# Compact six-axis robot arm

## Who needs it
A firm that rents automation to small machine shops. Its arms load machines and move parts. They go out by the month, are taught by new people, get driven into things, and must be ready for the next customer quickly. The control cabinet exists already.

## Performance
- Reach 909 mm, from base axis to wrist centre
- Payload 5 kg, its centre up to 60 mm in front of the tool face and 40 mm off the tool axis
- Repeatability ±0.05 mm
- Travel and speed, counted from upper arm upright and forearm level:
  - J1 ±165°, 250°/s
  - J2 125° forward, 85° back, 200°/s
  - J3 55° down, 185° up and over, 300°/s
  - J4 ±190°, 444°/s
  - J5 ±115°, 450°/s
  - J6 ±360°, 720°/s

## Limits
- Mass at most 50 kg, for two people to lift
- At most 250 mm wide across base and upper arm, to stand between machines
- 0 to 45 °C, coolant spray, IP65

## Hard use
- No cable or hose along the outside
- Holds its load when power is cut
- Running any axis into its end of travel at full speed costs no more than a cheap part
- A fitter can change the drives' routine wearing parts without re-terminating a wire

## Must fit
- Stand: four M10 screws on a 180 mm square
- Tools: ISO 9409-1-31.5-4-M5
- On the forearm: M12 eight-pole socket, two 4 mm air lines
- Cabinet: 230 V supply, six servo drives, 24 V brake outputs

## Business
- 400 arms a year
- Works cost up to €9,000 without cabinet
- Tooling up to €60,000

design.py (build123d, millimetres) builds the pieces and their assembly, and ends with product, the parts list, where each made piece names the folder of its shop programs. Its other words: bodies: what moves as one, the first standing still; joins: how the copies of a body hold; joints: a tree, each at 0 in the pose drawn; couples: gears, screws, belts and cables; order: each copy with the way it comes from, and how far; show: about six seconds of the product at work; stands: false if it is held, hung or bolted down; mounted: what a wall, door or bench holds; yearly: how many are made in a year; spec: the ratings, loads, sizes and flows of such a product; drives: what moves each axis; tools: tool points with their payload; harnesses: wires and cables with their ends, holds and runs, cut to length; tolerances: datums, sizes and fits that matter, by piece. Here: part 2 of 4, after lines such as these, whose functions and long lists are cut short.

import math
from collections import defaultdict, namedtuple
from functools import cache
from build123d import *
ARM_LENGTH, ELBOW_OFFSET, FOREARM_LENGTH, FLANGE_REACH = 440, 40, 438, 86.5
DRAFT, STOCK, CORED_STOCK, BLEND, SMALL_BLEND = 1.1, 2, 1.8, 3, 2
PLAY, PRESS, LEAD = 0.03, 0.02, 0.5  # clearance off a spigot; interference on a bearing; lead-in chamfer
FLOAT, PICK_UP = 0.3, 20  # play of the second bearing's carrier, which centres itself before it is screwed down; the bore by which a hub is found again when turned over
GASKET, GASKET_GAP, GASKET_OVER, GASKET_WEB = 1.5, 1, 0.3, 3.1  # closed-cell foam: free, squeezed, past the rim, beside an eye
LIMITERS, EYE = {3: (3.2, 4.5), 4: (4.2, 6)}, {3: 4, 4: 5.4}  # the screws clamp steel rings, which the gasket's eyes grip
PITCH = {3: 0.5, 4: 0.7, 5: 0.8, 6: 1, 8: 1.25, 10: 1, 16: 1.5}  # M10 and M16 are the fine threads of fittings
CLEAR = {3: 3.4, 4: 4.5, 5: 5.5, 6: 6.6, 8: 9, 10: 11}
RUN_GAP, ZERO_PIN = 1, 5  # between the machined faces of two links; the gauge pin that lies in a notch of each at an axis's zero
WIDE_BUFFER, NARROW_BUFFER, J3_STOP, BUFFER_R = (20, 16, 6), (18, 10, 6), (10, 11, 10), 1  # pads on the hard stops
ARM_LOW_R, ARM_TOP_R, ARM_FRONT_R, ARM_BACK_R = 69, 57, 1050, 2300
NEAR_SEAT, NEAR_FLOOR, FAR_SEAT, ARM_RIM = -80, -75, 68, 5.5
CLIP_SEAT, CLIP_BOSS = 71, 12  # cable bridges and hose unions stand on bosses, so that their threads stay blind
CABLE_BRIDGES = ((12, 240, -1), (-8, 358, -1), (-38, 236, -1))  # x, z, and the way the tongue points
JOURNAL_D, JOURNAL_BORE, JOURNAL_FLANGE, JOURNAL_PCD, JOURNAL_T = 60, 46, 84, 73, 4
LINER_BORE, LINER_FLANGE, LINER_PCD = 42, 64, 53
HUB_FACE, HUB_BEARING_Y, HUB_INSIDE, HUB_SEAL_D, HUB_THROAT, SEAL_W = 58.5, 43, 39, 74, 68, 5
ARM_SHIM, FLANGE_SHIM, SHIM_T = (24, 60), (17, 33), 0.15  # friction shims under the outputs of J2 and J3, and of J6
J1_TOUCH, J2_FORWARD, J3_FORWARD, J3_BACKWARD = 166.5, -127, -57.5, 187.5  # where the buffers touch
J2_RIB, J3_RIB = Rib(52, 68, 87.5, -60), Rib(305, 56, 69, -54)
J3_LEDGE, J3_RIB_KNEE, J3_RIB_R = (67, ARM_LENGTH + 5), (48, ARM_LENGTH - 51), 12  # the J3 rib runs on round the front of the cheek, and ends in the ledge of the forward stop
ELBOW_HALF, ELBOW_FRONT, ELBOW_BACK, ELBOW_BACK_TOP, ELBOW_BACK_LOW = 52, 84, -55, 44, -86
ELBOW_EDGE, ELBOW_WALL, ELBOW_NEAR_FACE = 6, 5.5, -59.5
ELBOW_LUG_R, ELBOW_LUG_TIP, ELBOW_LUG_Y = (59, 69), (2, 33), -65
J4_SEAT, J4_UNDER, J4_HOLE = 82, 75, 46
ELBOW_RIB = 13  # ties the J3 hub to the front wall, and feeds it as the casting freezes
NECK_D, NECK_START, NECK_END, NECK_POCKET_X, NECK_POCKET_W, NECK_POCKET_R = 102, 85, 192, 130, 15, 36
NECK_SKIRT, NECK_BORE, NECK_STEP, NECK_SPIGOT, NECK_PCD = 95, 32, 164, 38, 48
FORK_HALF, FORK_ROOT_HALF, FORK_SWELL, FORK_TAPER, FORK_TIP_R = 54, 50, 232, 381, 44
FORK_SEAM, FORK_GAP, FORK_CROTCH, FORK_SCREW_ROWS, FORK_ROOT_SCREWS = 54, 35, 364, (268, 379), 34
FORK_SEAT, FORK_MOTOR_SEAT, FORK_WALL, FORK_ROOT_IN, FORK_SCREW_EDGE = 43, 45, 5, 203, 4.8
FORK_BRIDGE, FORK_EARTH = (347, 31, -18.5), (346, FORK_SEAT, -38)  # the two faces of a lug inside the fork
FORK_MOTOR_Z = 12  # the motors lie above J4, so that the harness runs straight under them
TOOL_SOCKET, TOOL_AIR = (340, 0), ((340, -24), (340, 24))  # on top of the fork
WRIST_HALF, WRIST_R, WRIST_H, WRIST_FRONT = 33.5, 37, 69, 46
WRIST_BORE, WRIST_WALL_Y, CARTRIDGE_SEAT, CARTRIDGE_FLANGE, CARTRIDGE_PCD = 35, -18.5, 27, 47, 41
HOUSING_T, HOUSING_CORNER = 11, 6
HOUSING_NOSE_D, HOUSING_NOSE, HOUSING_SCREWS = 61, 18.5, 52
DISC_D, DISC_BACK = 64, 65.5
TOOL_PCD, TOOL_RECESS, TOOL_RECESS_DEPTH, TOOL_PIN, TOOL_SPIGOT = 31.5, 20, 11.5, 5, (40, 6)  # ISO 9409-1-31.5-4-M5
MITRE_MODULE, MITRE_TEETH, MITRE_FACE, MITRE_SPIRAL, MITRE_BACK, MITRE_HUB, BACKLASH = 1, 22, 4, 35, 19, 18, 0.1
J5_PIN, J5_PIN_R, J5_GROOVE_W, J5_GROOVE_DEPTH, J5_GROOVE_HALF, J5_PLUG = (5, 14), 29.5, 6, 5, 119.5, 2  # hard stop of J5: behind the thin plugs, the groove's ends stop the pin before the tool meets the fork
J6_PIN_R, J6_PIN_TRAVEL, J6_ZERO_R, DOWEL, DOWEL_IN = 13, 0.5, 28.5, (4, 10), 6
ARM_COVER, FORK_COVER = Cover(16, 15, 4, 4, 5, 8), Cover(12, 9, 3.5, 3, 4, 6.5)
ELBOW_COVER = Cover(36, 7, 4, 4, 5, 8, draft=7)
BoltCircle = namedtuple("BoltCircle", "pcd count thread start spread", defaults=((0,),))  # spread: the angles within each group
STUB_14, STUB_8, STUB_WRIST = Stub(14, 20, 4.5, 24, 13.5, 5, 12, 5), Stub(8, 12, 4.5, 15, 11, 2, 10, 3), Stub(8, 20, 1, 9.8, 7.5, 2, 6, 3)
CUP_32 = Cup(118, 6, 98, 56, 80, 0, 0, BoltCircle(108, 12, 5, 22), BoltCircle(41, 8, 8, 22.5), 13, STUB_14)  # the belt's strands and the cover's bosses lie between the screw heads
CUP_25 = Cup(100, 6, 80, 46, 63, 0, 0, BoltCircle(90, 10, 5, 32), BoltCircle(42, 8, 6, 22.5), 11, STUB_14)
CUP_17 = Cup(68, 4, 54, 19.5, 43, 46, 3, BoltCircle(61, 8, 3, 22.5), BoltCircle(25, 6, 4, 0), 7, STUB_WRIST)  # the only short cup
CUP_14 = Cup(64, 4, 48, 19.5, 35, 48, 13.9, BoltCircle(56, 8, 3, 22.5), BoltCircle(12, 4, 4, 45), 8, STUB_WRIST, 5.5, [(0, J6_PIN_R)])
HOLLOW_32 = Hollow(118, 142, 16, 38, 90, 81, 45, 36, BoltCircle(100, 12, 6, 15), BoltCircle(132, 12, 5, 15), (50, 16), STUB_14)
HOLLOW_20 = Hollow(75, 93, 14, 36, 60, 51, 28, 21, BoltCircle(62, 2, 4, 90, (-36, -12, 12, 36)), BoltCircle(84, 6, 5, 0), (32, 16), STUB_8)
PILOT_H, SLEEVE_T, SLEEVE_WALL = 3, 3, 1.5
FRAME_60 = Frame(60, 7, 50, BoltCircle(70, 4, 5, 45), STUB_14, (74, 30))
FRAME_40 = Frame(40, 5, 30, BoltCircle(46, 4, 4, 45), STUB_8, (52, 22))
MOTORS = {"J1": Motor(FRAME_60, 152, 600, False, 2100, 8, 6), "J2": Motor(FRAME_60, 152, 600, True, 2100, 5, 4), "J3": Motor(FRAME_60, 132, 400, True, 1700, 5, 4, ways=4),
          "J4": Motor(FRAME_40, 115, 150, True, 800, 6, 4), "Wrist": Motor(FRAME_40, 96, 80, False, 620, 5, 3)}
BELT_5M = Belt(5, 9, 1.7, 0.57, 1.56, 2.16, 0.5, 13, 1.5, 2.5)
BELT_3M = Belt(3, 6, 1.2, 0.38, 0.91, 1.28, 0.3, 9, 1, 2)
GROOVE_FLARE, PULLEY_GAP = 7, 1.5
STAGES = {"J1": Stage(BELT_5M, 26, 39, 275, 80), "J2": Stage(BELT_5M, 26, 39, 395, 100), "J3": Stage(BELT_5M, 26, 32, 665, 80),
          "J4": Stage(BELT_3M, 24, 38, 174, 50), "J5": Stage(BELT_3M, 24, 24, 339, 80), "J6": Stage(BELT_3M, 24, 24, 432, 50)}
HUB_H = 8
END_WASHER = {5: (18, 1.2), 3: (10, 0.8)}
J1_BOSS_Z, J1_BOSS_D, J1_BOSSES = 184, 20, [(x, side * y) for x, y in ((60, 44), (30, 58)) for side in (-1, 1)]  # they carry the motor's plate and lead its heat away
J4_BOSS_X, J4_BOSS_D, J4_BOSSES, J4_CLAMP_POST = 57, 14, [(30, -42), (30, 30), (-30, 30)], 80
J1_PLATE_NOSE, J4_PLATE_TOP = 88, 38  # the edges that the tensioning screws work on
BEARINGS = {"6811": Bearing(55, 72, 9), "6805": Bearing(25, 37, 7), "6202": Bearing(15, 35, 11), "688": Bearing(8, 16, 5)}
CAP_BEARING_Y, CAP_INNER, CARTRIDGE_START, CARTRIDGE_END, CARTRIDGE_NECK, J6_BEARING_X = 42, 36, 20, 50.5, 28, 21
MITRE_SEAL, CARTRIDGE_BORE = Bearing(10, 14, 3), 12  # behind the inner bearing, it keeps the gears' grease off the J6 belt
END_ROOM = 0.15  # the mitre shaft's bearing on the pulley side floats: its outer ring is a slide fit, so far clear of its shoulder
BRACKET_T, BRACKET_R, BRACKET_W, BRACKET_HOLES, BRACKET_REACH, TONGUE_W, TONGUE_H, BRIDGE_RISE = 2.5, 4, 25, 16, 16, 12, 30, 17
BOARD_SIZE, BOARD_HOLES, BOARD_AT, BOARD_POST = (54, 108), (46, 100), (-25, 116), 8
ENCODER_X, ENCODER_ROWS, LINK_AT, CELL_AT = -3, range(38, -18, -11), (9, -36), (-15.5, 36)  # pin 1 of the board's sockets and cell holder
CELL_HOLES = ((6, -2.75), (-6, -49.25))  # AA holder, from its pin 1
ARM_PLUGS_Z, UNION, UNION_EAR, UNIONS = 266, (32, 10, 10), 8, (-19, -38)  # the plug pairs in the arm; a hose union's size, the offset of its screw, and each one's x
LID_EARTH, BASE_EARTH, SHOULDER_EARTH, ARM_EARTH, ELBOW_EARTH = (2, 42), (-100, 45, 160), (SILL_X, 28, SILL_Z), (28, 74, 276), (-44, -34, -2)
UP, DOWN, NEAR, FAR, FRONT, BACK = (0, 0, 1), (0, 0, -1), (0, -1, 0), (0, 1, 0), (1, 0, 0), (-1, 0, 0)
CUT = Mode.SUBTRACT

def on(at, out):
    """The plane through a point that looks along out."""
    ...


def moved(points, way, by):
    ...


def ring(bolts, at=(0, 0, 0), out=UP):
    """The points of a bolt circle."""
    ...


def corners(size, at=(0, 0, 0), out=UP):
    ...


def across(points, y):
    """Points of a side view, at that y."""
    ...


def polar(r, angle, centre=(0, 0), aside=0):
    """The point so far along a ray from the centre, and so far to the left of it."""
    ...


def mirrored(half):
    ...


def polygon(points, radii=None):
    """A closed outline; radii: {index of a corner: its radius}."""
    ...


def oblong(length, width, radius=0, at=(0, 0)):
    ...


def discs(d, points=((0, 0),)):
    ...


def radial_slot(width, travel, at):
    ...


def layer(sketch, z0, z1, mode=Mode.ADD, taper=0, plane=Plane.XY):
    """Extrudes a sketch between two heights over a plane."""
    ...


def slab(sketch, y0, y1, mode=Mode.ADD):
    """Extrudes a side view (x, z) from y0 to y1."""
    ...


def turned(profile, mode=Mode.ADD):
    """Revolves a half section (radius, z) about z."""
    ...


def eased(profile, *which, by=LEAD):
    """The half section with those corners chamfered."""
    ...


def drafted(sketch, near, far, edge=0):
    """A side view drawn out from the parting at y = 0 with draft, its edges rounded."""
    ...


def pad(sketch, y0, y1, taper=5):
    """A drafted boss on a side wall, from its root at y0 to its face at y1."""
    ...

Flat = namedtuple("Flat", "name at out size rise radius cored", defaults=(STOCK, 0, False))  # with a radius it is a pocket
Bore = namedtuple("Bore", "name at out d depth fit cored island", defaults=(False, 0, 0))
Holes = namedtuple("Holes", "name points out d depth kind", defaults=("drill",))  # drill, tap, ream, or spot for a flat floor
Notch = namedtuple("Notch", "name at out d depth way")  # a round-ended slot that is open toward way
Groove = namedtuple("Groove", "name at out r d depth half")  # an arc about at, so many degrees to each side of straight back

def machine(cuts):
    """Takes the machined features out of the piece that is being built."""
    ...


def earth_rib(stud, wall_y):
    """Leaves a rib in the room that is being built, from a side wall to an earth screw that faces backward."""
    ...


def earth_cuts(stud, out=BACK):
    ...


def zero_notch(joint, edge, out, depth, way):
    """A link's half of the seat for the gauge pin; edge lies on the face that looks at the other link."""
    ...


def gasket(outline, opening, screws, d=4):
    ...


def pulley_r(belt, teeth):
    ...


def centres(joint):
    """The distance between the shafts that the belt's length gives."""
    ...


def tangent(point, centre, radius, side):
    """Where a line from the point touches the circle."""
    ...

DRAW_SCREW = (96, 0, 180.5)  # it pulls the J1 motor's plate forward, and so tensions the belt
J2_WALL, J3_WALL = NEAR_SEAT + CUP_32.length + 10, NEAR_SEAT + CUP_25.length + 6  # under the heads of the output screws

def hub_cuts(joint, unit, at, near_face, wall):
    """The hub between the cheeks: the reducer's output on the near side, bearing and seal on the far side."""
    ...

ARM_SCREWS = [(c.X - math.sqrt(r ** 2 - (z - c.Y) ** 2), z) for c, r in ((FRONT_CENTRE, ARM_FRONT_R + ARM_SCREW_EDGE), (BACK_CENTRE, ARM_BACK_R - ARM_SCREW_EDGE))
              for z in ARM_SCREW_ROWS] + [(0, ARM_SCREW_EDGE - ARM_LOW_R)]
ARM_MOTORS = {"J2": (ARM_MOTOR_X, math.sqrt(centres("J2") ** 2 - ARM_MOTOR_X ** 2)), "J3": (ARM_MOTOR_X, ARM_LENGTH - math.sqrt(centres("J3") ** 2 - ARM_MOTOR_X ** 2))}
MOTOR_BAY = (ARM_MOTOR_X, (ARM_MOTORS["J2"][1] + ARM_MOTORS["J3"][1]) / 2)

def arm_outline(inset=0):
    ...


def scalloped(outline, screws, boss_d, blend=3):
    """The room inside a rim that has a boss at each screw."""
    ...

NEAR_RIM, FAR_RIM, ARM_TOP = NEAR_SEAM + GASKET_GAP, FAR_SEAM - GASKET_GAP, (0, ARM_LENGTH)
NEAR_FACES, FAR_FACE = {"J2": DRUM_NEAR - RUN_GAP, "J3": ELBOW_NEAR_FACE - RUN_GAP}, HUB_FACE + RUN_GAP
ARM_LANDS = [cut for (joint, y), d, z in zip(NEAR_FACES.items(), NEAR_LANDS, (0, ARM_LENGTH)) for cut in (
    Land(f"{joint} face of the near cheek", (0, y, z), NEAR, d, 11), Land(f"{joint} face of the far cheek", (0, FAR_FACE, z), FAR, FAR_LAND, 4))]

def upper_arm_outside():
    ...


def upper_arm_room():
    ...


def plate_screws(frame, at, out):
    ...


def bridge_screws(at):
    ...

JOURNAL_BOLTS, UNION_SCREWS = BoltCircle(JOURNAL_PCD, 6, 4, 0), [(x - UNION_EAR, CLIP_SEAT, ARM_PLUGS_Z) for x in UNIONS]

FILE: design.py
ARM_CUTS = [
    Flat("Belt side rim", (0, NEAR_RIM, 214), NEAR, (156, 572)),
    Flat("Seat of the motor plates", (MOTOR_BAY[0], NEAR_SEAT, MOTOR_BAY[1]), NEAR, (86, 142), 2, 5.5),
    Holes("Motor plate threads", [p for x, z in ARM_MOTORS.values() for p in plate_screws(FRAME_60, (x, NEAR_SEAT, z), NEAR)], NEAR, 4, 9, "tap"),
    Holes("Belt cover threads", across(ARM_SCREWS, NEAR_RIM), NEAR, 4, 8, "tap"),
    Flat("Cable side rim", (0, FAR_RIM, 214), FAR, (156, 572)),
    Holes("Cable cover threads", across(ARM_SCREWS, FAR_RIM), FAR, 4, 8, "tap"),
    *[Flat("Seat of a cable bridge", (x, CLIP_SEAT, z), FAR, (32, 16), 2, 5.5) for x, z, _ in CABLE_BRIDGES],
    Holes("Cable bridge threads", [p for at in CABLE_BRIDGES for p in bridge_screws(at)], FAR, 3, 4.5, "tap"),
    *[cut for joint, unit, z in (("J2", CUP_32, 0), ("J3", CUP_25, ARM_LENGTH)) for cut in (
        Bore(f"{joint} flange recess", (0, NEAR_RIM, z), NEAR, unit.flange_d + 1, NEAR_SEAT - NEAR_RIM),
        Bore(f"{joint} reducer seat", (0, NEAR_SEAT, z), NEAR, unit.pilot, NEAR_FACES[joint] - NEAR_SEAT + 4 * STOCK, True),
        Holes(f"{joint} reducer threads", ring(unit.bolts, (0, NEAR_SEAT, z), NEAR), NEAR, 5, 11, "tap"),
        Bore(f"{joint} journal recess", (0, FAR_SEAT + 2, z), FAR, JOURNAL_FLANGE + 2, 2),
        Bore(f"{joint} journal seat", (0, FAR_SEAT, z), FAR, JOURNAL_D + FLOAT, FAR_SEAT - FAR_FACE + 2 * STOCK, True),
        Holes(f"{joint} journal threads", ring(JOURNAL_BOLTS, (0, FAR_SEAT, z), FAR), FAR, 4, 10, "tap"))],
    *earth_cuts(ARM_EARTH, FAR),
    Flat("Seat of the hose unions", (sum(UNIONS) / 2 - UNION_EAR, CLIP_SEAT, ARM_PLUGS_Z), FAR, (36, 16), 2, 5.5),
    Holes("Hose union threads", UNION_SCREWS, FAR, 3, 4.5, "tap"),
    zero_notch("J2", (-ARM_LOW_R - 1, NEAR_FACES["J2"], 0), BACK, 8, FAR),
    zero_notch("J3", (-ARM_TOP_R - 1, NEAR_FACES["J3"], ARM_LENGTH), BACK, 9.5, FAR),
]


def make_upper_arm():
    outside, room = upper_arm_outside(), upper_arm_room()
    with BuildPart() as arm:
        add(outside)
        add(room, mode=CUT)
        machine(ARM_CUTS + ARM_LANDS)
    return arm.part


# ================================================================ covers and gaskets
def cover_outside(size, outline, inset=0):
    with BuildPart() as shell:
        layer(outline(inset), -STOCK, size.height - inset, taper=size.draft)
        fillet(shell.edges().group_by(Axis.Z)[-1], size.edge - inset)
    return shell.part


def cover_room(size, outline, screws):
    """The hollow of a cast cover, open toward -z, round a boss at each screw."""
    with BuildPart() as hollow:
        add(cover_outside(size, outline, size.wall))
        for at in screws:
            with Locations((*at, -STOCK)):
                Cone(size.notch / 2 + 2.4, size.notch / 2 + 2.4 + size.height / 20, size.height, align=(Align.CENTER, Align.CENTER, Align.MIN), mode=CUT)
    return hollow.part


def cover_cuts(size, outline, screws):
    rim = outline(0).wire()
    box, ways = rim.bounding_box(), [(rim.closest_points((*p, 0))[0] - Vector(p)).normalized() for p in screws]
    return [Flat("Rim", (box.center().X, box.center().Y, 0), DOWN, (box.size.X + 2, box.size.Y + 2)),
            Holes("Screw holes", [(*p, 0) for p in screws], DOWN, CLEAR[size.screw], size.seat + 0.5),
            *[Notch("Seat of a screw", (*p, size.height), UP, size.notch, size.height - size.seat, way) for p, way in zip(screws, ways)]]


def cover(size, outline, screws):
    outside, room, cuts = cover_outside(size, outline), cover_room(size, outline, screws), cover_cuts(size, outline, screws)
    with BuildPart() as shell:
        add(outside)
        add(room, mode=CUT)
        machine(cuts)
    return shell.part


def cover_gasket(size, outline, screws):
    return gasket(outline(-GASKET_OVER), scalloped(outline(size.wall + 0.5), screws, EYE[size.screw] + 2 * GASKET_WEB, 1), screws, size.screw)


def far_arm_outline(inset=0):
    """The arm as seen from the cable side."""
    edges = [edge.rotate(Axis.X, 180) for edge in arm_outline(inset).edges()]
    with BuildSketch() as outline:
        with BuildLine():
            for edge in edges:
                ThreePointArc(edge @ 1, edge @ 0.5, edge @ 0)
        make_face()
    return outline.sketch


BELT_COVER = (ARM_COVER, arm_outline, ARM_SCREWS)
CABLE_COVER = (ARM_COVER, far_arm_outline, [(x, -z) for x, z in ARM_SCREWS])


def make_belt_cover():
    return cover(*BELT_COVER)


def make_cable_cover():
    return cover(*CABLE_COVER)


def make_arm_gasket():
    return cover_gasket(*BELT_COVER)


# ================================================================ elbow
J3_AT = (0, -ELBOW_OFFSET)
ELBOW_BACK_MID, ELBOW_BACK_H = (ELBOW_BACK_TOP + ELBOW_BACK_LOW) / 2, ELBOW_BACK_TOP - ELBOW_BACK_LOW
ELBOW_SCREWS = [(y, z) for y in (6 - ELBOW_HALF, ELBOW_HALF - 6) for z in (-38, 38)]
J4_JACK = (J4_BOSS_X - MOTORS["J4"].plate_t / 2, 0)  # a set screw in the top pushes the motor's plate down, and so tensions the belt


def elbow_outline(inset=0, front=ELBOW_FRONT + STOCK, back=ELBOW_BACK - STOCK - 1):
    r, low = ELBOW_HALF + 0.5 - inset, ELBOW_BACK_LOW - 0.5 + inset
    chin = (ELBOW_FRONT + STOCK, -ELBOW_HALF + 1.15 * inset)
    jaw, heel = tangent(chin, J3_AT, r, -1), (-math.sqrt(r ** 2 - (low + ELBOW_OFFSET) ** 2), low)
    chin = (front, jaw[1] + (chin[1] - jaw[1]) * (front - jaw[0]) / (chin[0] - jaw[0]))
    with BuildSketch() as outline:
        with BuildLine():
            Polyline(jaw, chin, (front, r), (20, r))
            TangentArc((20, r), (back, ELBOW_BACK_TOP - 3 - inset), tangent=(-1, 0))
            Polyline((back, ELBOW_BACK_TOP - 3 - inset), (back, low), heel)
            ThreePointArc(heel, (0, -ELBOW_OFFSET - r), jaw)
        make_face()
        fillet(outline.vertices().sort_by_distance((*heel, 0))[0], 12)
    return outline.sketch


def elbow_lug():
    """Its flanks meet the stops at the two ends of the arm's rib."""
    inner, outer = ELBOW_LUG_R
    front = [polar(r, -J3_FORWARD, J3_AT, J3_LEDGE[1] - ARM_LENGTH + J3_STOP[2]) for r in (inner - 6, outer - 1)]
    rear = [polar(r, J3_RIB.angle - J3_BACKWARD, J3_AT, -J3_STOP[2]) for r in (outer + 1, inner - 6)]
    with BuildSketch() as outline:
        add(polygon([*front, ELBOW_LUG_TIP, *rear], {1: 2, 2: 3, 3: 2}))
        add(discs(2 * inner, [J3_AT]), mode=CUT)
    return outline.sketch


@cache
def elbow_outside():
    with BuildPart() as body:
        add(drafted(elbow_outline(0, ELBOW_FRONT + 12, ELBOW_BACK - 12), -ELBOW_HALF, ELBOW_HALF, ELBOW_EDGE))
        layer(oblong(300, 300), ELBOW_BACK - STOCK, ELBOW_FRONT + STOCK, Mode.INTERSECT, plane=Plane.YZ)
        add(pad(discs(101, [J3_AT]), 8 - ELBOW_HALF, ELBOW_NEAR_FACE - STOCK, DRAFT))
        add(pad(discs(88, [J3_AT]), ELBOW_HALF - 1, HUB_FACE + STOCK))
        add(pad(elbow_lug(), 1 - ELBOW_HALF, ELBOW_LUG_Y, DRAFT))
    return body.part


@cache
def elbow_room():
    half = ELBOW_HALF - ELBOW_WALL
    with BuildPart() as room:
        slab(elbow_outline(ELBOW_WALL + 0.5, J4_UNDER - CORED_STOCK, ELBOW_BACK - 12), -half, half)
        ends = room.edges().group_by(Axis.Y)
        fillet(ends[0] + ends[-1], 3)
        slab(discs(96, [J3_AT]), -ELBOW_HALF, J3_WALL + CORED_STOCK, CUT)
        slab(oblong(J4_UNDER, ELBOW_RIB, 0, (J4_UNDER / 2, -ELBOW_OFFSET)), -ELBOW_HALF, J3_WALL + CORED_STOCK, CUT)
        slab(discs(84, [J3_AT]), HUB_INSIDE, ELBOW_HALF, CUT)
        layer(discs(12, [(y, z + ELBOW_BACK_MID) for y, z in ELBOW_SCREWS]), ELBOW_BACK - STOCK, ELBOW_BACK + 15, CUT, plane=Plane.YZ)
        layer(discs(J4_BOSS_D, J4_BOSSES), J4_BOSS_X - CORED_STOCK, J4_UNDER, CUT, plane=Plane.YZ)
        layer(discs(10, [J4_JACK]), J4_PLATE_TOP + 4, ELBOW_HALF, CUT)
        earth_rib(ELBOW_EARTH, -ELBOW_HALF)
        slab(discs(HUB_THROAT - 2 * STOCK, [J3_AT]), HUB_INSIDE - 1, HUB_FACE + STOCK)
        layer(discs(J4_HOLE - 2 * STOCK), J4_UNDER - 3, ELBOW_FRONT + STOCK, plane=Plane.YZ)
        slab(discs(CUP_25.pilot - STOCK, [J3_AT]), ELBOW_NEAR_FACE - STOCK, NEAR_SEAT + CUP_25.length - 2 * STOCK)
    return room.part


ELBOW_CUTS = [
    *hub_cuts("J3", CUP_25, J3_AT, ELBOW_NEAR_FACE, J3_WALL),
    Flat("Front face", (ELBOW_FRONT, 0, 0), FRONT, (110, 112)),
    Bore("J4 reducer seat", (ELBOW_FRONT, 0, 0), FRONT, HOLLOW_20.fixed_d, ELBOW_FRONT - J4_SEAT, True, J4_HOLE - 6),
    Bore("Pulley passage", (J4_SEAT, 0, 0), FRONT, J4_HOLE, 9, cored=J4_HOLE - 6),
    Holes("J4 reducer holes", ring(HOLLOW_20.fixed_bolts, (J4_SEAT, 0, 0), FRONT), FRONT, CLEAR[4], 9),
    Flat("Cover face", (ELBOW_BACK, 0, ELBOW_BACK_MID), BACK, (110, 140)),
    Holes("Cover threads", [(ELBOW_BACK, y, z + ELBOW_BACK_MID) for y, z in ELBOW_SCREWS], BACK, 4, 8, "tap"),
    Holes("Seats behind the front wall", ring(HOLLOW_20.fixed_bolts, (J4_UNDER - STOCK, 0, 0), FRONT), BACK, 10, STOCK, "spot"),
    Holes("Seats of the motor plate", [(J4_BOSS_X - STOCK, *p) for p in J4_BOSSES], BACK, J4_BOSS_D + 2, STOCK, "spot"),
    Holes("Locating dimple", [(27, 0, -90)], DOWN, 10, 7, "spot"),
    *earth_cuts(ELBOW_EARTH),
    zero_notch("J3", (-ELBOW_HALF, ELBOW_NEAR_FACE, -ELBOW_OFFSET), BACK, 3.5, NEAR),
    zero_notch("J4", (ELBOW_FRONT, ELBOW_HALF, 0), FAR, 2.5, FRONT),
]
ELBOW_JIG_CUTS = [Holes("Motor plate threads", [(J4_BOSS_X, *p) for p in J4_BOSSES], BACK, 4, 11, "tap"), Holes("Jack screw thread", [(*J4_JACK, ELBOW_HALF + 0.5)], UP, 4, 12, "tap")]


def make_elbow():
    outside, room = elbow_outside(), elbow_room()
    with BuildPart() as elbow:
        add(outside)
        add(room, mode=CUT)
        machine(ELBOW_CUTS + ELBOW_JIG_CUTS)
    return elbow.part


def elbow_back_outline(inset=0):
    return oblong(2 * (ELBOW_HALF - inset), ELBOW_BACK_H - 2 * inset, 12 - inset)


REAR_COVER = (ELBOW_COVER, elbow_back_outline, ELBOW_SCREWS)


def make_elbow_cover():
    return cover(*REAR_COVER)


def make_elbow_gasket():
    return cover_gasket(*REAR_COVER)


# ================================================================ neck and fork
J4_OUTPUT = J4_SEAT + HOLLOW_20.height
NECK_BOLTS, NECK_DOWEL = BoltCircle(NECK_PCD, 6, 5, 30), (9, -41)
NECK_SECTION = eased([(NECK_SKIRT / 2, NECK_START), (NECK_D / 2, NECK_START), (NECK_D / 2, NECK_END), ((NECK_SPIGOT - PLAY) / 2, NECK_END), ((NECK_SPIGOT - PLAY) / 2, NECK_END + 2),
                      (NECK_BORE / 2, NECK_END + 2), (NECK_BORE / 2, NECK_STEP + 14), (HOLLOW_20.pilot / 2, NECK_STEP), (HOLLOW_20.pilot / 2, J4_OUTPUT),
                      (NECK_SKIRT / 2, J4_OUTPUT)], 0, 1, 4, 5, 8)
NECK_POCKET = Flat("Screw pocket", (NECK_POCKET_R, 0, NECK_POCKET_X + 36), FRONT, (NECK_POCKET_W, 72), NECK_D / 2 - NECK_POCKET_R, 3)  # round corners
NECK_CUTS = [Holes("J4 output holes", ring(HOLLOW_20.output_bolts, (0, 0, J4_OUTPUT)), DOWN, CLEAR[5], NECK_POCKET_X - J4_OUTPUT + 1),
             Holes("Fork threads", ring(NECK_BOLTS, (0, 0, NECK_END)), UP, 5, 13, "tap"),
             Holes("Dowel hole", [(*NECK_DOWEL, NECK_END)], UP, DOWEL[0] - PRESS, DOWEL_IN, "ream"),
             Notch("J4 zeroing notch", (NECK_D / 2 + 1, 0, NECK_START), DOWN, ZERO_PIN, 4, FRONT)]


def make_neck():
    with BuildPart() as neck:
        turned(NECK_SECTION)
        pocket = layer(oblong(*NECK_POCKET.size, NECK_POCKET.radius), 0, NECK_POCKET.rise + 1, Mode.PRIVATE, plane=on(NECK_POCKET.at, FRONT))
        with PolarLocations(0, HOLLOW_20.output_bolts.count):
            add(pocket, mode=CUT)
        machine(NECK_CUTS)
    return neck.part


J5_AT = (FOREARM_LENGTH, 0)
FORK_RIM, CROTCH_WALL = FORK_SEAM - GASKET_GAP, FORK_WALL + 1.5
FORK_MOTORS = {joint: (FOREARM_LENGTH - math.sqrt(centres(joint) ** 2 - FORK_MOTOR_Z ** 2), out) for joint, out in (("J5", NEAR), ("J6", FAR))}
FORK_SCREWS = [*[(x, side * (FORK_HALF - FORK_SCREW_EDGE)) for x in FORK_SCREW_ROWS for side in (-1, 1)], *[(NECK_END + FORK_SCREW_EDGE, side * FORK_ROOT_SCREWS) for side in (-1, 1)],
               *[(FOREARM_LENGTH + (FORK_TIP_R - FORK_SCREW_EDGE) * math.cos(t), (FORK_TIP_R - FORK_SCREW_EDGE) * math.sin(t)) for t in map(math.radians, (-60, 0, 60))]]


def fork_outline(inset=0):
    r, root, half = FORK_TIP_R - inset, NECK_END + inset, FORK_HALF - inset
    upper = [tangent((FORK_TAPER, half), J5_AT, r, -1), (FORK_TAPER, half), (FORK_SWELL, half), (root, FORK_ROOT_HALF - 0.9 * inset)]
    points = upper + [(x, -z) for x, z in upper[::-1]]
    with BuildSketch() as outline:
        with BuildLine():
            Polyline(*points)
            ThreePointArc(points[-1], (FOREARM_LENGTH + r, 0), points[0])
        make_face()
        fillet(outline.vertices().filter_by_position(Axis.X, FORK_SWELL - 1, FORK_TAPER + 1), 60 - inset)
    return outline.sketch


@cache
def fork_outside():
    half, flare = FORK_RIM + STOCK, 60 * math.tan(math.radians(1.5))
    with BuildPart() as body:
        slab(fork_outline(), -half, half)
        slab(oblong(STOCK, 2 * FORK_ROOT_HALF, 0, (NECK_END - STOCK / 2, 0)), -half, half)
        # the gap for the wrist is cast with stock, and opens both ways from the parting at z = 0
        gap, middle = FORK_GAP - STOCK - 1, FORK_CROTCH + STOCK + 101
        loft([Plane.XY.offset(z) * oblong(200 + 2 * grow, 2 * (gap + grow), 4 + grow, (middle, 0)).face() for z, grow in ((-60, flare), (0, 0), (60, flare))], ruled=True, mode=CUT)
    return body.part


@cache
def fork_room():
    half, inside = FORK_RIM + STOCK, FORK_CROTCH - CROTCH_WALL
    with BuildPart() as room:
        slab(scalloped(fork_outline(FORK_WALL), FORK_SCREWS, 10, 1.5), -half, half)
        slab(oblong(20, 120, 0, (FORK_ROOT_IN + CORED_STOCK - 10, 0)), -half, half, CUT)
        slab(oblong(200, 120, 0, (inside + 100, 0)), -FORK_SEAT - CORED_STOCK, FORK_SEAT + CORED_STOCK, CUT)
        for x, way in FORK_MOTORS.values():  # ledges for the motor plates
            for side in (-1, 1):
                slab(oblong(40, 50, 4, (x, FORK_MOTOR_Z + side * 47)), way[1] * (FORK_MOTOR_SEAT - 7), way[1] * (FORK_MOTOR_SEAT + CORED_STOCK), CUT)
        slab(oblong(30, 50, 4, (FORK_BRIDGE[0] + 5, FORK_BRIDGE[2] - 11)), FORK_BRIDGE[1] - CORED_STOCK, FORK_EARTH[1] + CORED_STOCK, CUT)
    return room.part


J5_PIN_AT = (FOREARM_LENGTH - J5_PIN_R, FORK_SEAT, 0)
FORK_CUTS = [  # the bearing cap on the far side has the flange of a size 14 reducer
    *[cut for (x, way), unit in zip(FORK_MOTORS.values(), (CUP_17, CUP_14)) for side in way[1:2] for cut in (
        Flat("Rim", (336, side * FORK_RIM, 0), way, (298, 112)),
        Flat("Seat of the motor plate", (x, side * FORK_MOTOR_SEAT, FORK_MOTOR_Z), way, (56, 64), 2, 7.5),
        Flat("Seat of the neck screws", (FORK_ROOT_IN + 15, -side, 0), way, (30, 76), FORK_RIM + 1, 7.5),
        Bore("J5 flange recess", (FOREARM_LENGTH, side * FORK_RIM, 0), way, unit.flange_d + 1, FORK_RIM - FORK_SEAT),
        Bore("J5 seat", (FOREARM_LENGTH, side * FORK_SEAT, 0), way, unit.pilot, FORK_SEAT - FORK_GAP + 2 * STOCK, True),
        Holes("J5 flange threads", ring(unit.bolts, (FOREARM_LENGTH, side * FORK_SEAT, 0), way), way, 3, 9.5, "tap"),
        Holes("Motor plate threads", plate_screws(FRAME_40, (x, side * FORK_MOTOR_SEAT, FORK_MOTOR_Z), way), way, 3, 8.5, "tap"),
        Holes("Cover threads", across(FORK_SCREWS, side * FORK_RIM), way, 3, 7, "tap"))],
    Holes("J5 stop pin hole", [J5_PIN_AT], FAR, J5_PIN[0] - PRESS, FORK_SEAT - FORK_GAP + 2 * STOCK, "ream"),
    *[Flat("Gap for the wrist", (FORK_CROTCH + 70, 0, -out[2] / 2), out, (140, 2 * FORK_GAP), FORK_HALF + 1, 7.2, True) for out in (UP, DOWN)],  # round corners
    Flat("Seat of the cable bridge", moved([FORK_BRIDGE], BACK, 4)[0], NEAR, (26, 33), STOCK, 7.5),
    Flat("Bare seat of the earth lug", moved([FORK_EARTH], BACK, 4)[0], FAR, (28, 18), STOCK, 7.5),
    Flat("Root face", (NECK_END, 0, 0), BACK, (114, 104)),
    Bore("Seat of the neck", (NECK_END, 0, 0), BACK, NECK_SPIGOT, 2.5, True),
    Bore("Cable passage", (NECK_END + 2.5, 0, 0), BACK, NECK_BORE + 2, FORK_ROOT_IN - NECK_END),
    Holes("Neck holes", ring(NECK_BOLTS, (NECK_END, 0, 0), BACK), BACK, CLEAR[5], FORK_ROOT_IN - NECK_END + 1),
    Holes("Dowel hole", [(NECK_END, *NECK_DOWEL)], BACK, 4.1, 5),
    Flat("Seat of the tool connections", (TOOL_SOCKET[0], 0, FORK_HALF - 0.5), UP, (24, 72), 2, 5.5),
    Holes("Tool socket thread", [(*TOOL_SOCKET, FORK_HALF - 0.5)], UP, 16, 8, "tap"),
    Holes("Air outlet threads", [(*p, FORK_HALF - 0.5) for p in TOOL_AIR], UP, 10, 8, "tap"),
    Holes("Locating holes", [(NECK_END + 5, y, -FORK_ROOT_HALF - 1) for y in (-7, 0, 7)], DOWN, 3, 4, "spot"),
    Holes("J5 zeroing seat", [(421, 43, -49)], DOWN, 8, 3.5, "spot"),
]
DRIVER_HOLES = ring(NECK_BOLTS, (FORK_CROTCH, 0, 0), FRONT)  # a straight driver reaches the neck screws through them
FORK_JIG_CUTS = [Holes("Plug threads", DRIVER_HOLES, FRONT, 8, CROTCH_WALL + 3, "tap"),
                 Holes("Cable bridge threads", [p for k in (-1, 1) for p in moved([FORK_BRIDGE], UP, k * BRACKET_HOLES / 2)], NEAR, 3, 5, "tap"), earth_cuts(FORK_EARTH, FAR)[1]]


def make_fork():
    outside, room = fork_outside(), fork_room()
    with BuildPart() as fork:
        add(outside)
        add(room, mode=CUT)
        machine(FORK_CUTS + FORK_JIG_CUTS)
    return fork.part

SIDE_COVER = (FORK_COVER, fork_outline, FORK_SCREWS)


def make_forearm_cover():
    return cover(*SIDE_COVER)


def make_forearm_gasket():
    return cover_gasket(*SIDE_COVER)


# ================================================================ wrist
J5_OUTPUT = CUP_17.length - FORK_SEAT
J6_SEAT = WRIST_FRONT + CUP_14.flange_t
J6_OUTPUT = J6_SEAT + CUP_14.length
J6_BEARING = BEARINGS["6202"]
J6_COLLAR_X = J6_BEARING_X + J6_BEARING.width
GREASE_PLUG = (-2, 0, 3 - WRIST_R)
CARTRIDGE_BOLTS = BoltCircle(CARTRIDGE_PCD, 4, 3, 45)


def wrist_outline():
    with BuildSketch() as outline:
        Circle(WRIST_R)
        Rectangle(WRIST_FRONT, WRIST_H, align=(Align.MIN, Align.CENTER))
        fillet([v for v in outline.vertices() if 0 < v.X < WRIST_R], 20)
    return outline.sketch


J5_GROOVE = Groove("Way of the J5 stop pin", (0, WRIST_HALF, 0), FAR, J5_PIN_R, J5_GROOVE_W, J5_GROOVE_DEPTH, J5_GROOVE_HALF)
WRIST_CUTS = [
    Bore("Cartridge recess", (0, WRIST_HALF, 0), FAR, CARTRIDGE_FLANGE + 1, WRIST_HALF - CARTRIDGE_SEAT),
    Bore("Gear chamber", (0, CARTRIDGE_SEAT, 0), FAR, WRIST_BORE, CARTRIDGE_SEAT - WRIST_WALL_Y, True),
    Holes("Cartridge threads", ring(CARTRIDGE_BOLTS, (0, CARTRIDGE_SEAT, 0), FAR), FAR, 3, 6.5, "tap"),
    J5_GROOVE,
    Bore("J5 reducer pocket", (0, -WRIST_HALF, 0), NEAR, CUP_17.pilot + 2, WRIST_HALF + J5_OUTPUT - 2),
    Bore("J5 output seat", (0, J5_OUTPUT - 2, 0), NEAR, CUP_17.output, 2, True),
    Holes("J5 output holes", ring(CUP_17.output_bolts, (0, J5_OUTPUT, 0), NEAR), NEAR, CLEAR[4], 6),
    Bore("J6 reducer seat", (WRIST_FRONT, 0, 0), FRONT, CUP_14.cap_d, WRIST_FRONT - J6_COLLAR_X, True),
    Bore("Input bearing seat", (J6_COLLAR_X, 0, 0), FRONT, J6_BEARING.outside, J6_BEARING.width, True),  # a slide fit: the reducer's cap shuts the ring in
    Bore("Gear passage", (J6_BEARING_X, 0, 0), FRONT, 30, J6_BEARING_X - 8),
    Holes("J6 reducer threads", ring(CUP_14.bolts, (WRIST_FRONT, 0, 0), FRONT), FRONT, 3, 7.5, "tap"),
    Holes("Housing threads", corners((HOUSING_SCREWS, HOUSING_SCREWS), (WRIST_FRONT, 0, 0), FRONT), FRONT, 3, 7.5, "tap"),
    Holes("Seat of the grease plug", moved([GREASE_PLUG], DOWN, 3), DOWN, 9, 3, "spot"),
    Holes("Grease way", [GREASE_PLUG], DOWN, 3.3, 18),
    Holes("Grease plug thread", [GREASE_PLUG], DOWN, 4, 7, "tap"),
    Holes("Zeroing pin hole", [(41, 0, -WRIST_H / 2)], DOWN, 4, 3, "spot"),
    Holes("Side zeroing hole", [(33, -WRIST_HALF, 29)], NEAR, 5, 3, "spot"),
]


def make_wrist_body():
    with BuildPart() as wrist:
        slab(wrist_outline(), -WRIST_HALF, WRIST_HALF)
        machine(WRIST_CUTS)
    return wrist.part


def housing_outline():
    with BuildSketch() as outline:
        Rectangle(2 * WRIST_HALF + 1, WRIST_H)
        chamfer(outline.vertices(), HOUSING_CORNER)
    return outline.sketch


HOUSING_CUTS = [Bore("Room for the reducer's flange", (0, 0, 0), DOWN, CUP_14.flange_d + 0.5, 7.5),
                Bore("Seat on the reducer", (0, 0, 7.5), DOWN, CUP_14.pilot, HOUSING_NOSE - 7, True),
                Bore("Nose", (0, 0, HOUSING_NOSE), UP, 104, HOUSING_NOSE - HOUSING_T, island=HOUSING_NOSE_D),
                Holes("Screw holes", corners((HOUSING_SCREWS, HOUSING_SCREWS)), DOWN, CLEAR[3], HOUSING_T),
                Holes("Counterbores", corners((HOUSING_SCREWS, HOUSING_SCREWS), (0, 0, HOUSING_T)), UP, 6, 4, "spot"),
                Notch("J6 zeroing notch", (0, J6_ZERO_R, HOUSING_NOSE), UP, ZERO_PIN, 4, FAR)]


def make_j6_housing():
    with BuildPart() as housing:
        layer(housing_outline(), 0, HOUSING_NOSE)
        machine(HOUSING_CUTS)
    return housing.part


TOOL_FLOOR, FLANGE_SEAT = FLANGE_REACH - TOOL_RECESS_DEPTH, J6_OUTPUT + SHIM_T
SPIGOT_R, SPIGOT_BACK = (TOOL_SPIGOT[0] - PLAY) / 2, FLANGE_REACH - TOOL_SPIGOT[1]
FLANGE_SECTION = eased([(0, FLANGE_SEAT), (CUP_14.output / 2, FLANGE_SEAT), (CUP_14.output / 2, DISC_BACK), (DISC_D / 2, DISC_BACK), (DISC_D / 2, SPIGOT_BACK), (SPIGOT_R, SPIGOT_BACK), (SPIGOT_R, FLANGE_REACH),
                        (TOOL_RECESS / 2, FLANGE_REACH), (TOOL_RECESS / 2, TOOL_FLOOR), (0, TOOL_FLOOR)], 2, 3, 4, 6, 7)
FLANGE_CUTS = [Holes("Tool threads", ring(BoltCircle(TOOL_PCD, 4, 5, 45), (0, 0, FLANGE_REACH)), UP, 5, 9, "tap"),
               Holes("Tool pin hole", [(0, TOOL_PCD / 2, FLANGE_REACH)], UP, TOOL_PIN, 7, "ream"),
               Holes("J6 output holes", ring(CUP_14.output_bolts, (0, 0, TOOL_FLOOR)), UP, CLEAR[4], 7),
               Holes("J6 dowel hole", [(0, -J6_PIN_R, FLANGE_SEAT)], DOWN, DOWEL[0] - PRESS, DOWEL_IN, "ream"),
               Notch("J6 zeroing notch", (0, J6_ZERO_R, DISC_BACK), DOWN, ZERO_PIN, 4, FAR)]


def make_tool_flange():
    with BuildPart() as flange:
        turned(FLANGE_SECTION)
        machine(FLANGE_CUTS)
    return flange.part


# ================================================================ journals, shafts and sleeves
BIG, SMALL, TINY = BEARINGS["6811"], BEARINGS["6805"], BEARINGS["688"]
JOURNAL_SECTION = eased([(JOURNAL_BORE / 2, HUB_BEARING_Y), (BIG.bore / 2, HUB_BEARING_Y), (BIG.bore / 2, HUB_BEARING_Y + BIG.width + 0.5), ((JOURNAL_D - PLAY) / 2, HUB_BEARING_Y + BIG.width + 0.5),
                         ((JOURNAL_D - PLAY) / 2, FAR_SEAT), (JOURNAL_FLANGE / 2, FAR_SEAT), (JOURNAL_FLANGE / 2, FAR_SEAT + JOURNAL_T), (JOURNAL_BORE / 2, FAR_SEAT + JOURNAL_T)], 0, 1, 3, 6, 7, by=1)
JOURNAL_TOP, LINER_BOLTS, LINER_R = FAR_SEAT + JOURNAL_T, BoltCircle(LINER_PCD, 2, 3, 0), JOURNAL_BORE / 2 - 0.1
JOURNAL_CUTS = [Holes("Screw holes", ring(JOURNAL_BOLTS, (0, 0, JOURNAL_TOP)), UP, CLEAR[4], JOURNAL_T + 1), Holes("Liner threads", ring(LINER_BOLTS, (0, 0, JOURNAL_TOP)), UP, 3, 6, "tap")]
LINER_SECTION = eased([(LINER_BORE / 2, HUB_INSIDE), (LINER_R, HUB_INSIDE), (LINER_R, JOURNAL_TOP), (LINER_FLANGE / 2, JOURNAL_TOP),  # it keeps the harness off the steel
                       (LINER_FLANGE / 2, JOURNAL_TOP + SLEEVE_T), (LINER_BORE / 2, JOURNAL_TOP + SLEEVE_T)], 0, 4, 5, by=1)
LINER_CUTS = [Holes("Screw holes", ring(LINER_BOLTS, (0, 0, JOURNAL_TOP + SLEEVE_T)), UP, CLEAR[3], SLEEVE_T + 1)]
CAP_TOP, CARTRIDGE_TOP = FORK_SEAT + CUP_14.flange_t, CARTRIDGE_SEAT + 5
SMALL_SEAT = (SMALL.outside - PRESS) / 2
CAP_SECTION = eased([(SMALL_SEAT, CAP_INNER), ((CUP_14.pilot - FLOAT) / 2, CAP_INNER), ((CUP_14.pilot - FLOAT) / 2, FORK_SEAT), (CUP_14.flange_d / 2, FORK_SEAT), (CUP_14.flange_d / 2, CAP_TOP),
                     (22, CAP_TOP), (22, CARTRIDGE_END + 0.5), (16.5, CARTRIDGE_END + 0.5), (16.5, CAP_BEARING_Y + SMALL.width), (SMALL_SEAT, CAP_BEARING_Y + SMALL.width)], 0, 1, 4, 6)
CAP_CUTS = [Holes("Screw holes", ring(CUP_14.bolts, (0, 0, CAP_TOP)), UP, CLEAR[3], CUP_14.flange_t + 1)]
TINY_SEAT, MITRE_SEAL_R = (TINY.outside - PRESS / 2) / 2, MITRE_SEAL.outside / 2
COLLAR_START, COLLAR_END = CARTRIDGE_START + TINY.width, CARTRIDGE_END - TINY.width  # of the mitre shaft, between its bearings
MITRE_SEAL_SEAT = COLLAR_START + MITRE_SEAL.width + 1
FLOATING_SEAT, FLOATING_FLOOR = TINY.outside / 2, COLLAR_END - END_ROOM
CARTRIDGE_SECTION = eased([(TINY_SEAT, CARTRIDGE_START), ((WRIST_BORE - PLAY) / 2, CARTRIDGE_START), ((WRIST_BORE - PLAY) / 2, CARTRIDGE_SEAT), (CARTRIDGE_FLANGE / 2, CARTRIDGE_SEAT),
                           (CARTRIDGE_FLANGE / 2, CARTRIDGE_TOP), (CARTRIDGE_NECK / 2, CARTRIDGE_TOP), (CARTRIDGE_NECK / 2, CAP_BEARING_Y - 0.5), (SMALL.bore / 2, CAP_BEARING_Y - 0.5),
                           (SMALL.bore / 2, CARTRIDGE_END), (FLOATING_SEAT, CARTRIDGE_END), (FLOATING_SEAT, FLOATING_FLOOR), (MITRE_SEAL_R, FLOATING_FLOOR), (MITRE_SEAL_R, COLLAR_END - 1),
                           (CARTRIDGE_BORE / 2, COLLAR_END - 1), (CARTRIDGE_BORE / 2, MITRE_SEAL_SEAT), (MITRE_SEAL_R, MITRE_SEAL_SEAT), (MITRE_SEAL_R, COLLAR_START), (TINY_SEAT, COLLAR_START)],
                          0, 1, 4, 6, 8, 9, 16, by=0.4)
CARTRIDGE_CUTS = [Holes("Screw holes", ring(CARTRIDGE_BOLTS, (0, 0, CARTRIDGE_TOP)), UP, CLEAR[3], 6)]
KEY_DEPTH, END_GAP = {5: (3, 2.3), 2: (1.2, 1)}, 0.3  # DIN 6885: into the shaft, into the hub; the end washer bears on the wheel, clear of the shaft
KEY_PLANE = Plane(origin=(0, 0, 0), x_dir=UP, z_dir=FRONT)


def keyed_length(stub):
    return stub.grip - END_GAP


def key_floor(stub):
    return stub.shaft / 2 - KEY_DEPTH[stub.key][0]


def key_slot(stub, seat, way=1):
    """The slot for a square-ended key that reaches to the end of the stub."""
    return oblong(stub.key_l + stub.key, stub.key, stub.key / 2, (seat + way * (keyed_length(stub) - stub.key_l / 2), 0))


def key_seat(stub, seat, way=1):
    layer(key_slot(stub, seat, way), key_floor(stub), stub.shaft, CUT, plane=KEY_PLANE)


def keyway(stub, z0, z1):
    reach = stub.shaft / 2 + KEY_DEPTH[stub.key][1]
    layer(oblong(reach, stub.key, 0, (reach / 2, 0)), z0, z1, CUT)


def stub_profile(stub, seat):
    """The half section of a stub whose shoulder lies at seat, with the thread in its end."""
    r, end = stub.shaft / 2 - 0.005, seat + keyed_length(stub)
    return [(r, end - 0.3), (r - 0.3, end), (stub.end_screw / 2, end), (stub.end_screw / 2, end - 10), (0, end - 10)]


SHAFT_ENDS = (MITRE_BACK - keyed_length(STUB_WRIST), CARTRIDGE_END + keyed_length(STUB_WRIST))
SHAFT_SECTION = eased([(0, SHAFT_ENDS[0]), (TINY.bore / 2, SHAFT_ENDS[0]), (TINY.bore / 2, COLLAR_START), (MITRE_SEAL.bore / 2 - 0.2, COLLAR_START), (MITRE_SEAL.bore / 2, COLLAR_START + 0.7),
                       (MITRE_SEAL.bore / 2, COLLAR_END), (TINY.bore / 2, COLLAR_END), (TINY.bore / 2, SHAFT_ENDS[1]), (0, SHAFT_ENDS[1])], 1, 7, by=0.3)  # a taper leads the collar into the seal
SHAFT_CUTS = [Holes("End thread", [(0, 0, z)], way, 3, 8, "tap") for z, way in zip(SHAFT_ENDS, (DOWN, UP))]


def sleeve_section(unit, below):
    """A flanged tube that keeps the harness off the fast hollow shaft. z = 0 is the reducer's top."""
    r, flange = unit.bore / 2 - 0.5, round(math.hypot(*unit.sleeve_holes) / 2 + 5)
    return eased([(r - SLEEVE_WALL, -below), (r, -below), (r, 0), (flange, 0), (flange, SLEEVE_T), (r - SLEEVE_WALL, SLEEVE_T)], 0, 4, 5)


def sleeve_cuts(unit):
    return [Holes("Screw holes", corners(unit.sleeve_holes, (0, 0, SLEEVE_T)), UP, CLEAR[3], SLEEVE_T + 1)]


J1_SLEEVE, J4_SLEEVE = (sleeve_section(HOLLOW_32, 79), sleeve_cuts(HOLLOW_32)), (sleeve_section(HOLLOW_20, 67), sleeve_cuts(HOLLOW_20))


def turned_piece(section, cuts):
    with BuildPart() as piece:
        turned(section)
        machine(cuts)
    return piece.part


def make_journal():
    return turned_piece(JOURNAL_SECTION, JOURNAL_CUTS)


def make_journal_liner():
    return turned_piece(LINER_SECTION, LINER_CUTS)


def make_bearing_cap():
    return turned_piece(CAP_SECTION, CAP_CUTS)


def make_mitre_cartridge():
    return turned_piece(CARTRIDGE_SECTION, CARTRIDGE_CUTS)


def make_j1_sleeve():
    return turned_piece(*J1_SLEEVE)


def make_j4_sleeve():
    return turned_piece(*J4_SLEEVE)


def make_mitre_shaft():
    with BuildPart() as shaft:
        turned(SHAFT_SECTION)
        machine(SHAFT_CUTS)
        key_seat(STUB_WRIST, MITRE_BACK, -1)
        key_seat(STUB_WRIST, CARTRIDGE_END)
    return shaft.part


# ================================================================ pulleys
# Each pulley is keyed and has one flange, and the two of a belt have theirs on opposite sides. z = 0 faces the motor or reducer.
# hub: how far the teeth begin from that face; where it is 0 the flange is at the other end. On a hollow shaft a set screw takes the end washer's place.
Pulley = namedtuple("Pulley", "belt teeth stub hub")


def hollow_stub(unit):
    return unit.stub._replace(shaft=unit.shaft, boss=0, grip=unit.stub.key_l + 2.5)


PULLEYS = {"large motor": Pulley(BELT_5M, STAGES["J1"].motor_teeth, STUB_14, BELT_5M.flange), "small motor": Pulley(BELT_3M, STAGES["J4"].motor_teeth, STUB_8, BELT_3M.flange),
           "J1": Pulley(BELT_5M, STAGES["J1"].teeth, hollow_stub(HOLLOW_32), HUB_H), "J2": Pulley(BELT_5M, STAGES["J2"].teeth, STUB_14, 0),
           "J3": Pulley(BELT_5M, STAGES["J3"].teeth, STUB_14, 0), "J4": Pulley(BELT_3M, STAGES["J4"].teeth, hollow_stub(HOLLOW_20), HUB_H),
           "wrist": Pulley(BELT_3M, STAGES["J5"].teeth, STUB_WRIST, 0)}
SHAFT_FLAT = 0.5


def pulley_section(p):
    b, s = p.belt, p.stub
    r, bore = pulley_r(b, p.teeth), s.shaft / 2
    rim, top = round(r + b.rim), p.hub + b.pulley_w - b.flange
    wheel = [(rim, 0), (rim, p.hub), (r, p.hub), (r, top)] if p.hub else [(r, 0), (r, top), (rim, top), (rim, b.pulley_w)]
    if not s.boss:
        return eased([(bore, 0), *wheel, (bore, top)], 0, 4, 5, by=0.3)
    recess, floor = END_WASHER[s.end_screw][0] / 2 + 0.5, s.grip - s.boss
    return eased([(bore, -s.boss), (s.boss_d / 2, -s.boss), (s.boss_d / 2, 0), *wheel, (recess, b.pulley_w), (recess, floor), (bore, floor)], 0, 6 if p.hub else 3, by=0.3)


def pulley_cuts(p):
    r = round(pulley_r(p.belt, p.teeth) + p.belt.rim)
    return [] if p.stub.boss else [Holes("Start of the set screw", [(0, r, HUB_H / 2)], FAR, 4.5, 0.5, "spot"),
                                   Holes("Set screw thread", [(0, r - 0.5, HUB_H / 2)], FAR, 4, r - p.stub.shaft / 2 + 1.5, "tap")]


def groove_side(p, inset=0):
    """One side of the groove that lies along +x, or a path so far off it: the centres of root and tip arc, both ends of the flank, and the end of the tip arc."""
    b, r = p.belt, pulley_r(p.belt, p.teeth)
    root, along, square = Vector(r - b.depth + b.groove_r, 0), *(Vector(polar(1, GROOVE_FLARE + turn)) for turn in (0, 90))
    foot = root + square * (b.groove_r + b.tip_r)
    tip = foot + along * (math.sqrt((r - b.tip_r) ** 2 - foot.dot(square) ** 2) - foot.dot(along))
    return [tuple(v)[:2] for v in (root, tip, root + square * (b.groove_r - inset), tip - square * (b.tip_r + inset), tip.normalized() * (r + inset))]


def toothed_outline(p):
    r, (_, _, *upper) = pulley_r(p.belt, p.teeth), groove_side(p)
    lower = [(x, -y) for x, y in upper]
    with BuildLine() as pitch:
        RadiusArc(lower[2], lower[1], -p.belt.tip_r)
        Line(lower[1], lower[0])
        ThreePointArc(lower[0], (r - p.belt.depth, 0), upper[0])
        Line(upper[0], upper[1])
        RadiusArc(upper[1], upper[2], -p.belt.tip_r)
        RadiusArc(upper[2], Vector(lower[2]).rotate(Axis.Z, 360 / p.teeth), -r)
    with BuildSketch() as outline:
        make_face([edge.rotate(Axis.Z, 360 * k / p.teeth) for k in range(p.teeth) for edge in pitch.edges()])
    return outline.sketch


def pulley(name):
    p = PULLEYS[name]
    with BuildSketch() as grooves:
        Circle(pulley_r(p.belt, p.teeth) + 1)
        add(toothed_outline(p), mode=CUT)
    with BuildPart() as wheel:
        turned(pulley_section(p))
        layer(grooves.sketch, p.hub, p.hub + p.belt.pulley_w - p.belt.flange, CUT)
        keyway(p.stub, -p.stub.boss, p.hub + p.belt.pulley_w)
        machine(pulley_cuts(p))
    return wheel.part


def make_large_motor_pulley():
    return pulley("large motor")


def make_small_motor_pulley():
    return pulley("small motor")


def make_j1_pulley():
    return pulley("J1")


def make_j2_pulley():
    return pulley("J2")


def make_j3_pulley():
    return pulley("J3")


def make_j4_pulley():
    return pulley("J4")


def make_wrist_pulley():
    return pulley("wrist")


# ================================================================ motor plates and cable brackets
Plate = namedtuple("Plate", "motor corners shaft_at slots slot_angle passage gate_angle bracket", defaults=(0, 0, ()))
SLOT_TRAVEL, J4_TONGUE = 3, 6


def bracket_holes(tongue, turn):
    """The screws of a cable bracket whose tongue stands so far from the axis."""
    return [tuple(Vector(-tongue - BRACKET_REACH, k * BRACKET_HOLES / 2).rotate(Axis.Z, turn))[:2] for k in (-1, 1)]


PLATES = {"J1": Plate(MOTORS["J1"], mirrored([(J1_PLATE_NOSE, 12), (85, 29), (68, 54), (36, 68), (19.5, 68)]), (centres("J1"), 0), J1_BOSSES, 0),
          "arm": Plate(MOTORS["J2"], mirrored([(42.5, 31), (-42.5, 31)]), (0, 0), corners(FRAME_60.slots), 90),
          "J4": Plate(MOTORS["J4"], [(-20.5, -60), (20.5, -60), (37, -49), (37, J4_PLATE_TOP), (-37, J4_PLATE_TOP), (-37, 22), (-20.5, 14)], (0, -centres("J4")), J4_BOSSES, 90,
                      HOLLOW_20.bore + SLOT_TRAVEL, 180, bracket_holes(J4_TONGUE, -90)),
          "wrist": Plate(MOTORS["Wrist"], mirrored([(21, 31.5), (-21, 31.5)]), (0, 0), corners(FRAME_40.slots[::-1]), 0)}
SLOT_W = {3: 3.6, 4: 4.5, 6: 6.6}


def plate_outline(p):
    with BuildSketch() as outline:
        add(polygon(p.corners, dict.fromkeys(range(len(p.corners)), 4)))
        with Locations(p.shaft_at):
            Circle(p.motor.frame.pilot / 2 + 0.15, mode=CUT)
        with Locations(*[s[:2] for s in p.slots]):
            SlotCenterToCenter(SLOT_TRAVEL, SLOT_W[p.motor.plate_screw], p.slot_angle, mode=CUT)
        if p.passage:  # it is open to the edge, so that the plate comes off the harness
            Circle(p.passage / 2, mode=CUT)
            Rectangle(50, round(0.6 * p.passage), p.gate_angle, align=(Align.MIN, Align.CENTER), mode=CUT)
    return outline.sketch


def plate_cuts(p):
    t, bolts = p.motor.plate_t, p.motor.frame.bolts
    draw = [Holes("Draw screw thread", [(J1_PLATE_NOSE, 0, DRAW_SCREW[2] - J1_BOSS_Z + t)], FRONT, 4, 10, "tap")] if p is PLATES["J1"] else []
    return [Holes("Motor threads", ring(bolts, (*p.shaft_at, t)), UP, bolts.thread, t + 2, "tap"), *draw,
            *[Holes("Bracket thread", [(*at, t)], UP, 3, t + 2, "tap") for at in p.bracket]]


def motor_plate(name):
    p = PLATES[name]
    with BuildPart() as plate:
        layer(plate_outline(p), 0, p.motor.plate_t)
        machine(plate_cuts(p))
    return plate.part


def make_j1_motor_plate():
    return motor_plate("J1")


def make_arm_motor_plate():
    return motor_plate("arm")


def make_j4_motor_plate():
    return motor_plate("J4")


def make_wrist_motor_plate():
    return motor_plate("wrist")


BRACKET_FOOT, TONGUE_HEAD, BOOT_SIZE, BOOT_T = 10, (3, 14), (24, 17), 1


def bent_strip(side_view, radii, head_plane, head_at):
    """A screwed foot and a narrow tongue, whose head keeps its boot and the cable tie on."""
    with BuildPart() as strip:
        slab(polygon(side_view, radii), -TONGUE_W / 2, TONGUE_W / 2)
        layer(oblong(BRACKET_FOOT, BRACKET_W, 2, (-BRACKET_REACH, 0)), 0, BRACKET_T)
        layer(oblong(*TONGUE_HEAD, 1, (TONGUE_H - TONGUE_HEAD[0] / 2, 0)), head_at - BRACKET_T, head_at, plane=head_plane)
        layer(discs(CLEAR[3], bracket_holes(0, 0)), 0, BRACKET_T, CUT)
    return strip.part


def make_cable_bracket():
    t, r, heel = BRACKET_T, BRACKET_R, -BRACKET_REACH
    return bent_strip([(heel, 0), (0, 0), (0, TONGUE_H), (-t, TONGUE_H), (-t, t), (heel, t)], {1: r + t, 4: r}, Plane(origin=(0, 0, 0), x_dir=UP, z_dir=FRONT), 0)


def make_cable_bridge():
    t, r, heel, top = BRACKET_T, BRACKET_R, -BRACKET_REACH, BRIDGE_RISE + BRACKET_T
    return bent_strip([(heel, 0), (0, 0), (0, BRIDGE_RISE), (TONGUE_H, BRIDGE_RISE), (TONGUE_H, top), (-t, top), (-t, t), (heel, t)], {1: r + t, 2: r, 5: r + t, 6: r}, Plane.XY, top)


BOARD_T = 1.6


def make_battery_board():
    with BuildPart() as board:
        layer(oblong(*BOARD_SIZE), 0, BOARD_T)
        layer(discs(3.2, corners(BOARD_HOLES)), 0, BOARD_T, CUT)
        layer(discs(2.6, moved(CELL_HOLES, CELL_AT, 1)), 0, BOARD_T, CUT)
    return board.part


# ================================================================ bought units
GAP = 0.05


def tapped(points, way, d, depth, male=False):
    return [{"male": male, "d": d, "pitch": PITCH[d], "from": list(p), "to": list(moved([p], way, depth)[0])} for p in points]


def cup_rim(u):
    """The open end of the flexspline."""
    return u.flange_t + u.cap_h - 5


def cup_housing(u):
    """Circular spline, outer ring of the crossed roller bearing and input cap. z = 0 is the flange's seat, the output lies toward -z."""
    bore, pilot, low, top, shaft = u.output / 2 + GAP, (u.pilot - PLAY) / 2, u.nose - u.length, u.flange_t + u.cap_h, u.stub.collar / 2 + GAP
    race, spigot, well = u.output / 16, (u.cap_d - PLAY) / 2, u.stub.boss_d / 2 + 1
    if u.cap_h:
        cap = [(spigot, u.flange_t), (spigot, top), (14.5, top), (14.5, top - 0.6), (shaft, top - 0.6), (shaft, top - 4)]
    else:  # a well takes the pulley's boss
        cap = [(well, top), (well, top - 5), (shaft, top - 5), (shaft, top - 8), (well + 3, top - 8), (well + 3, top - 4)]
    with BuildPart() as housing:
        turned([(bore, low), (pilot - LEAD, low), (pilot, low + LEAD), (pilot, -6.5), (pilot - 1.2, -6.5), (pilot - 1.2, -4.4), (pilot, -4.4), (pilot, 0), (u.flange_d / 2, 0),
                (u.flange_d / 2, u.flange_t), *cap, (bore, top - 4), (bore, low + 1 + 2 * race), (bore + race, low + 1 + race), (bore, low + 1)])
        layer(discs(CLEAR[u.bolts.thread], ring(u.bolts)), 0, u.flange_t, CUT)
    return housing.part


def cup_output(u):
    """Flexspline cup on the bearing's inner ring."""
    r, low, race, rim, floor = u.output / 2 - PLAY / 2, u.nose - u.length, u.output / 16, cup_rim(u), u.thread_depth + 2 - u.length
    with BuildPart() as output:
        turned([(0, -u.length), (r - LEAD, -u.length), (r, LEAD - u.length), (r, low + 1), (r + race, low + 1 + race), (r, low + 1 + 2 * race), (r, rim), (r - 1, rim), (r - 1, floor), (0, floor)])
        layer(discs(u.output_bolts.thread, ring(u.output_bolts)), -u.length, u.thread_depth - u.length, CUT)
        for dowel in u.dowels:  # the pilot centres the tool flange, so its dowel slides in a radial slot and sets the angle only
            layer(radial_slot(DOWEL[0] + PLAY, J6_PIN_TRAVEL, dowel), -u.length, DOWEL[1] - DOWEL_IN + 0.5 - u.length, CUT)
            layer(radial_slot(DOWEL[0] + PLAY + 2 * LEAD, J6_PIN_TRAVEL, dowel), -u.length, LEAD - u.length, CUT, 45)
    return output.part
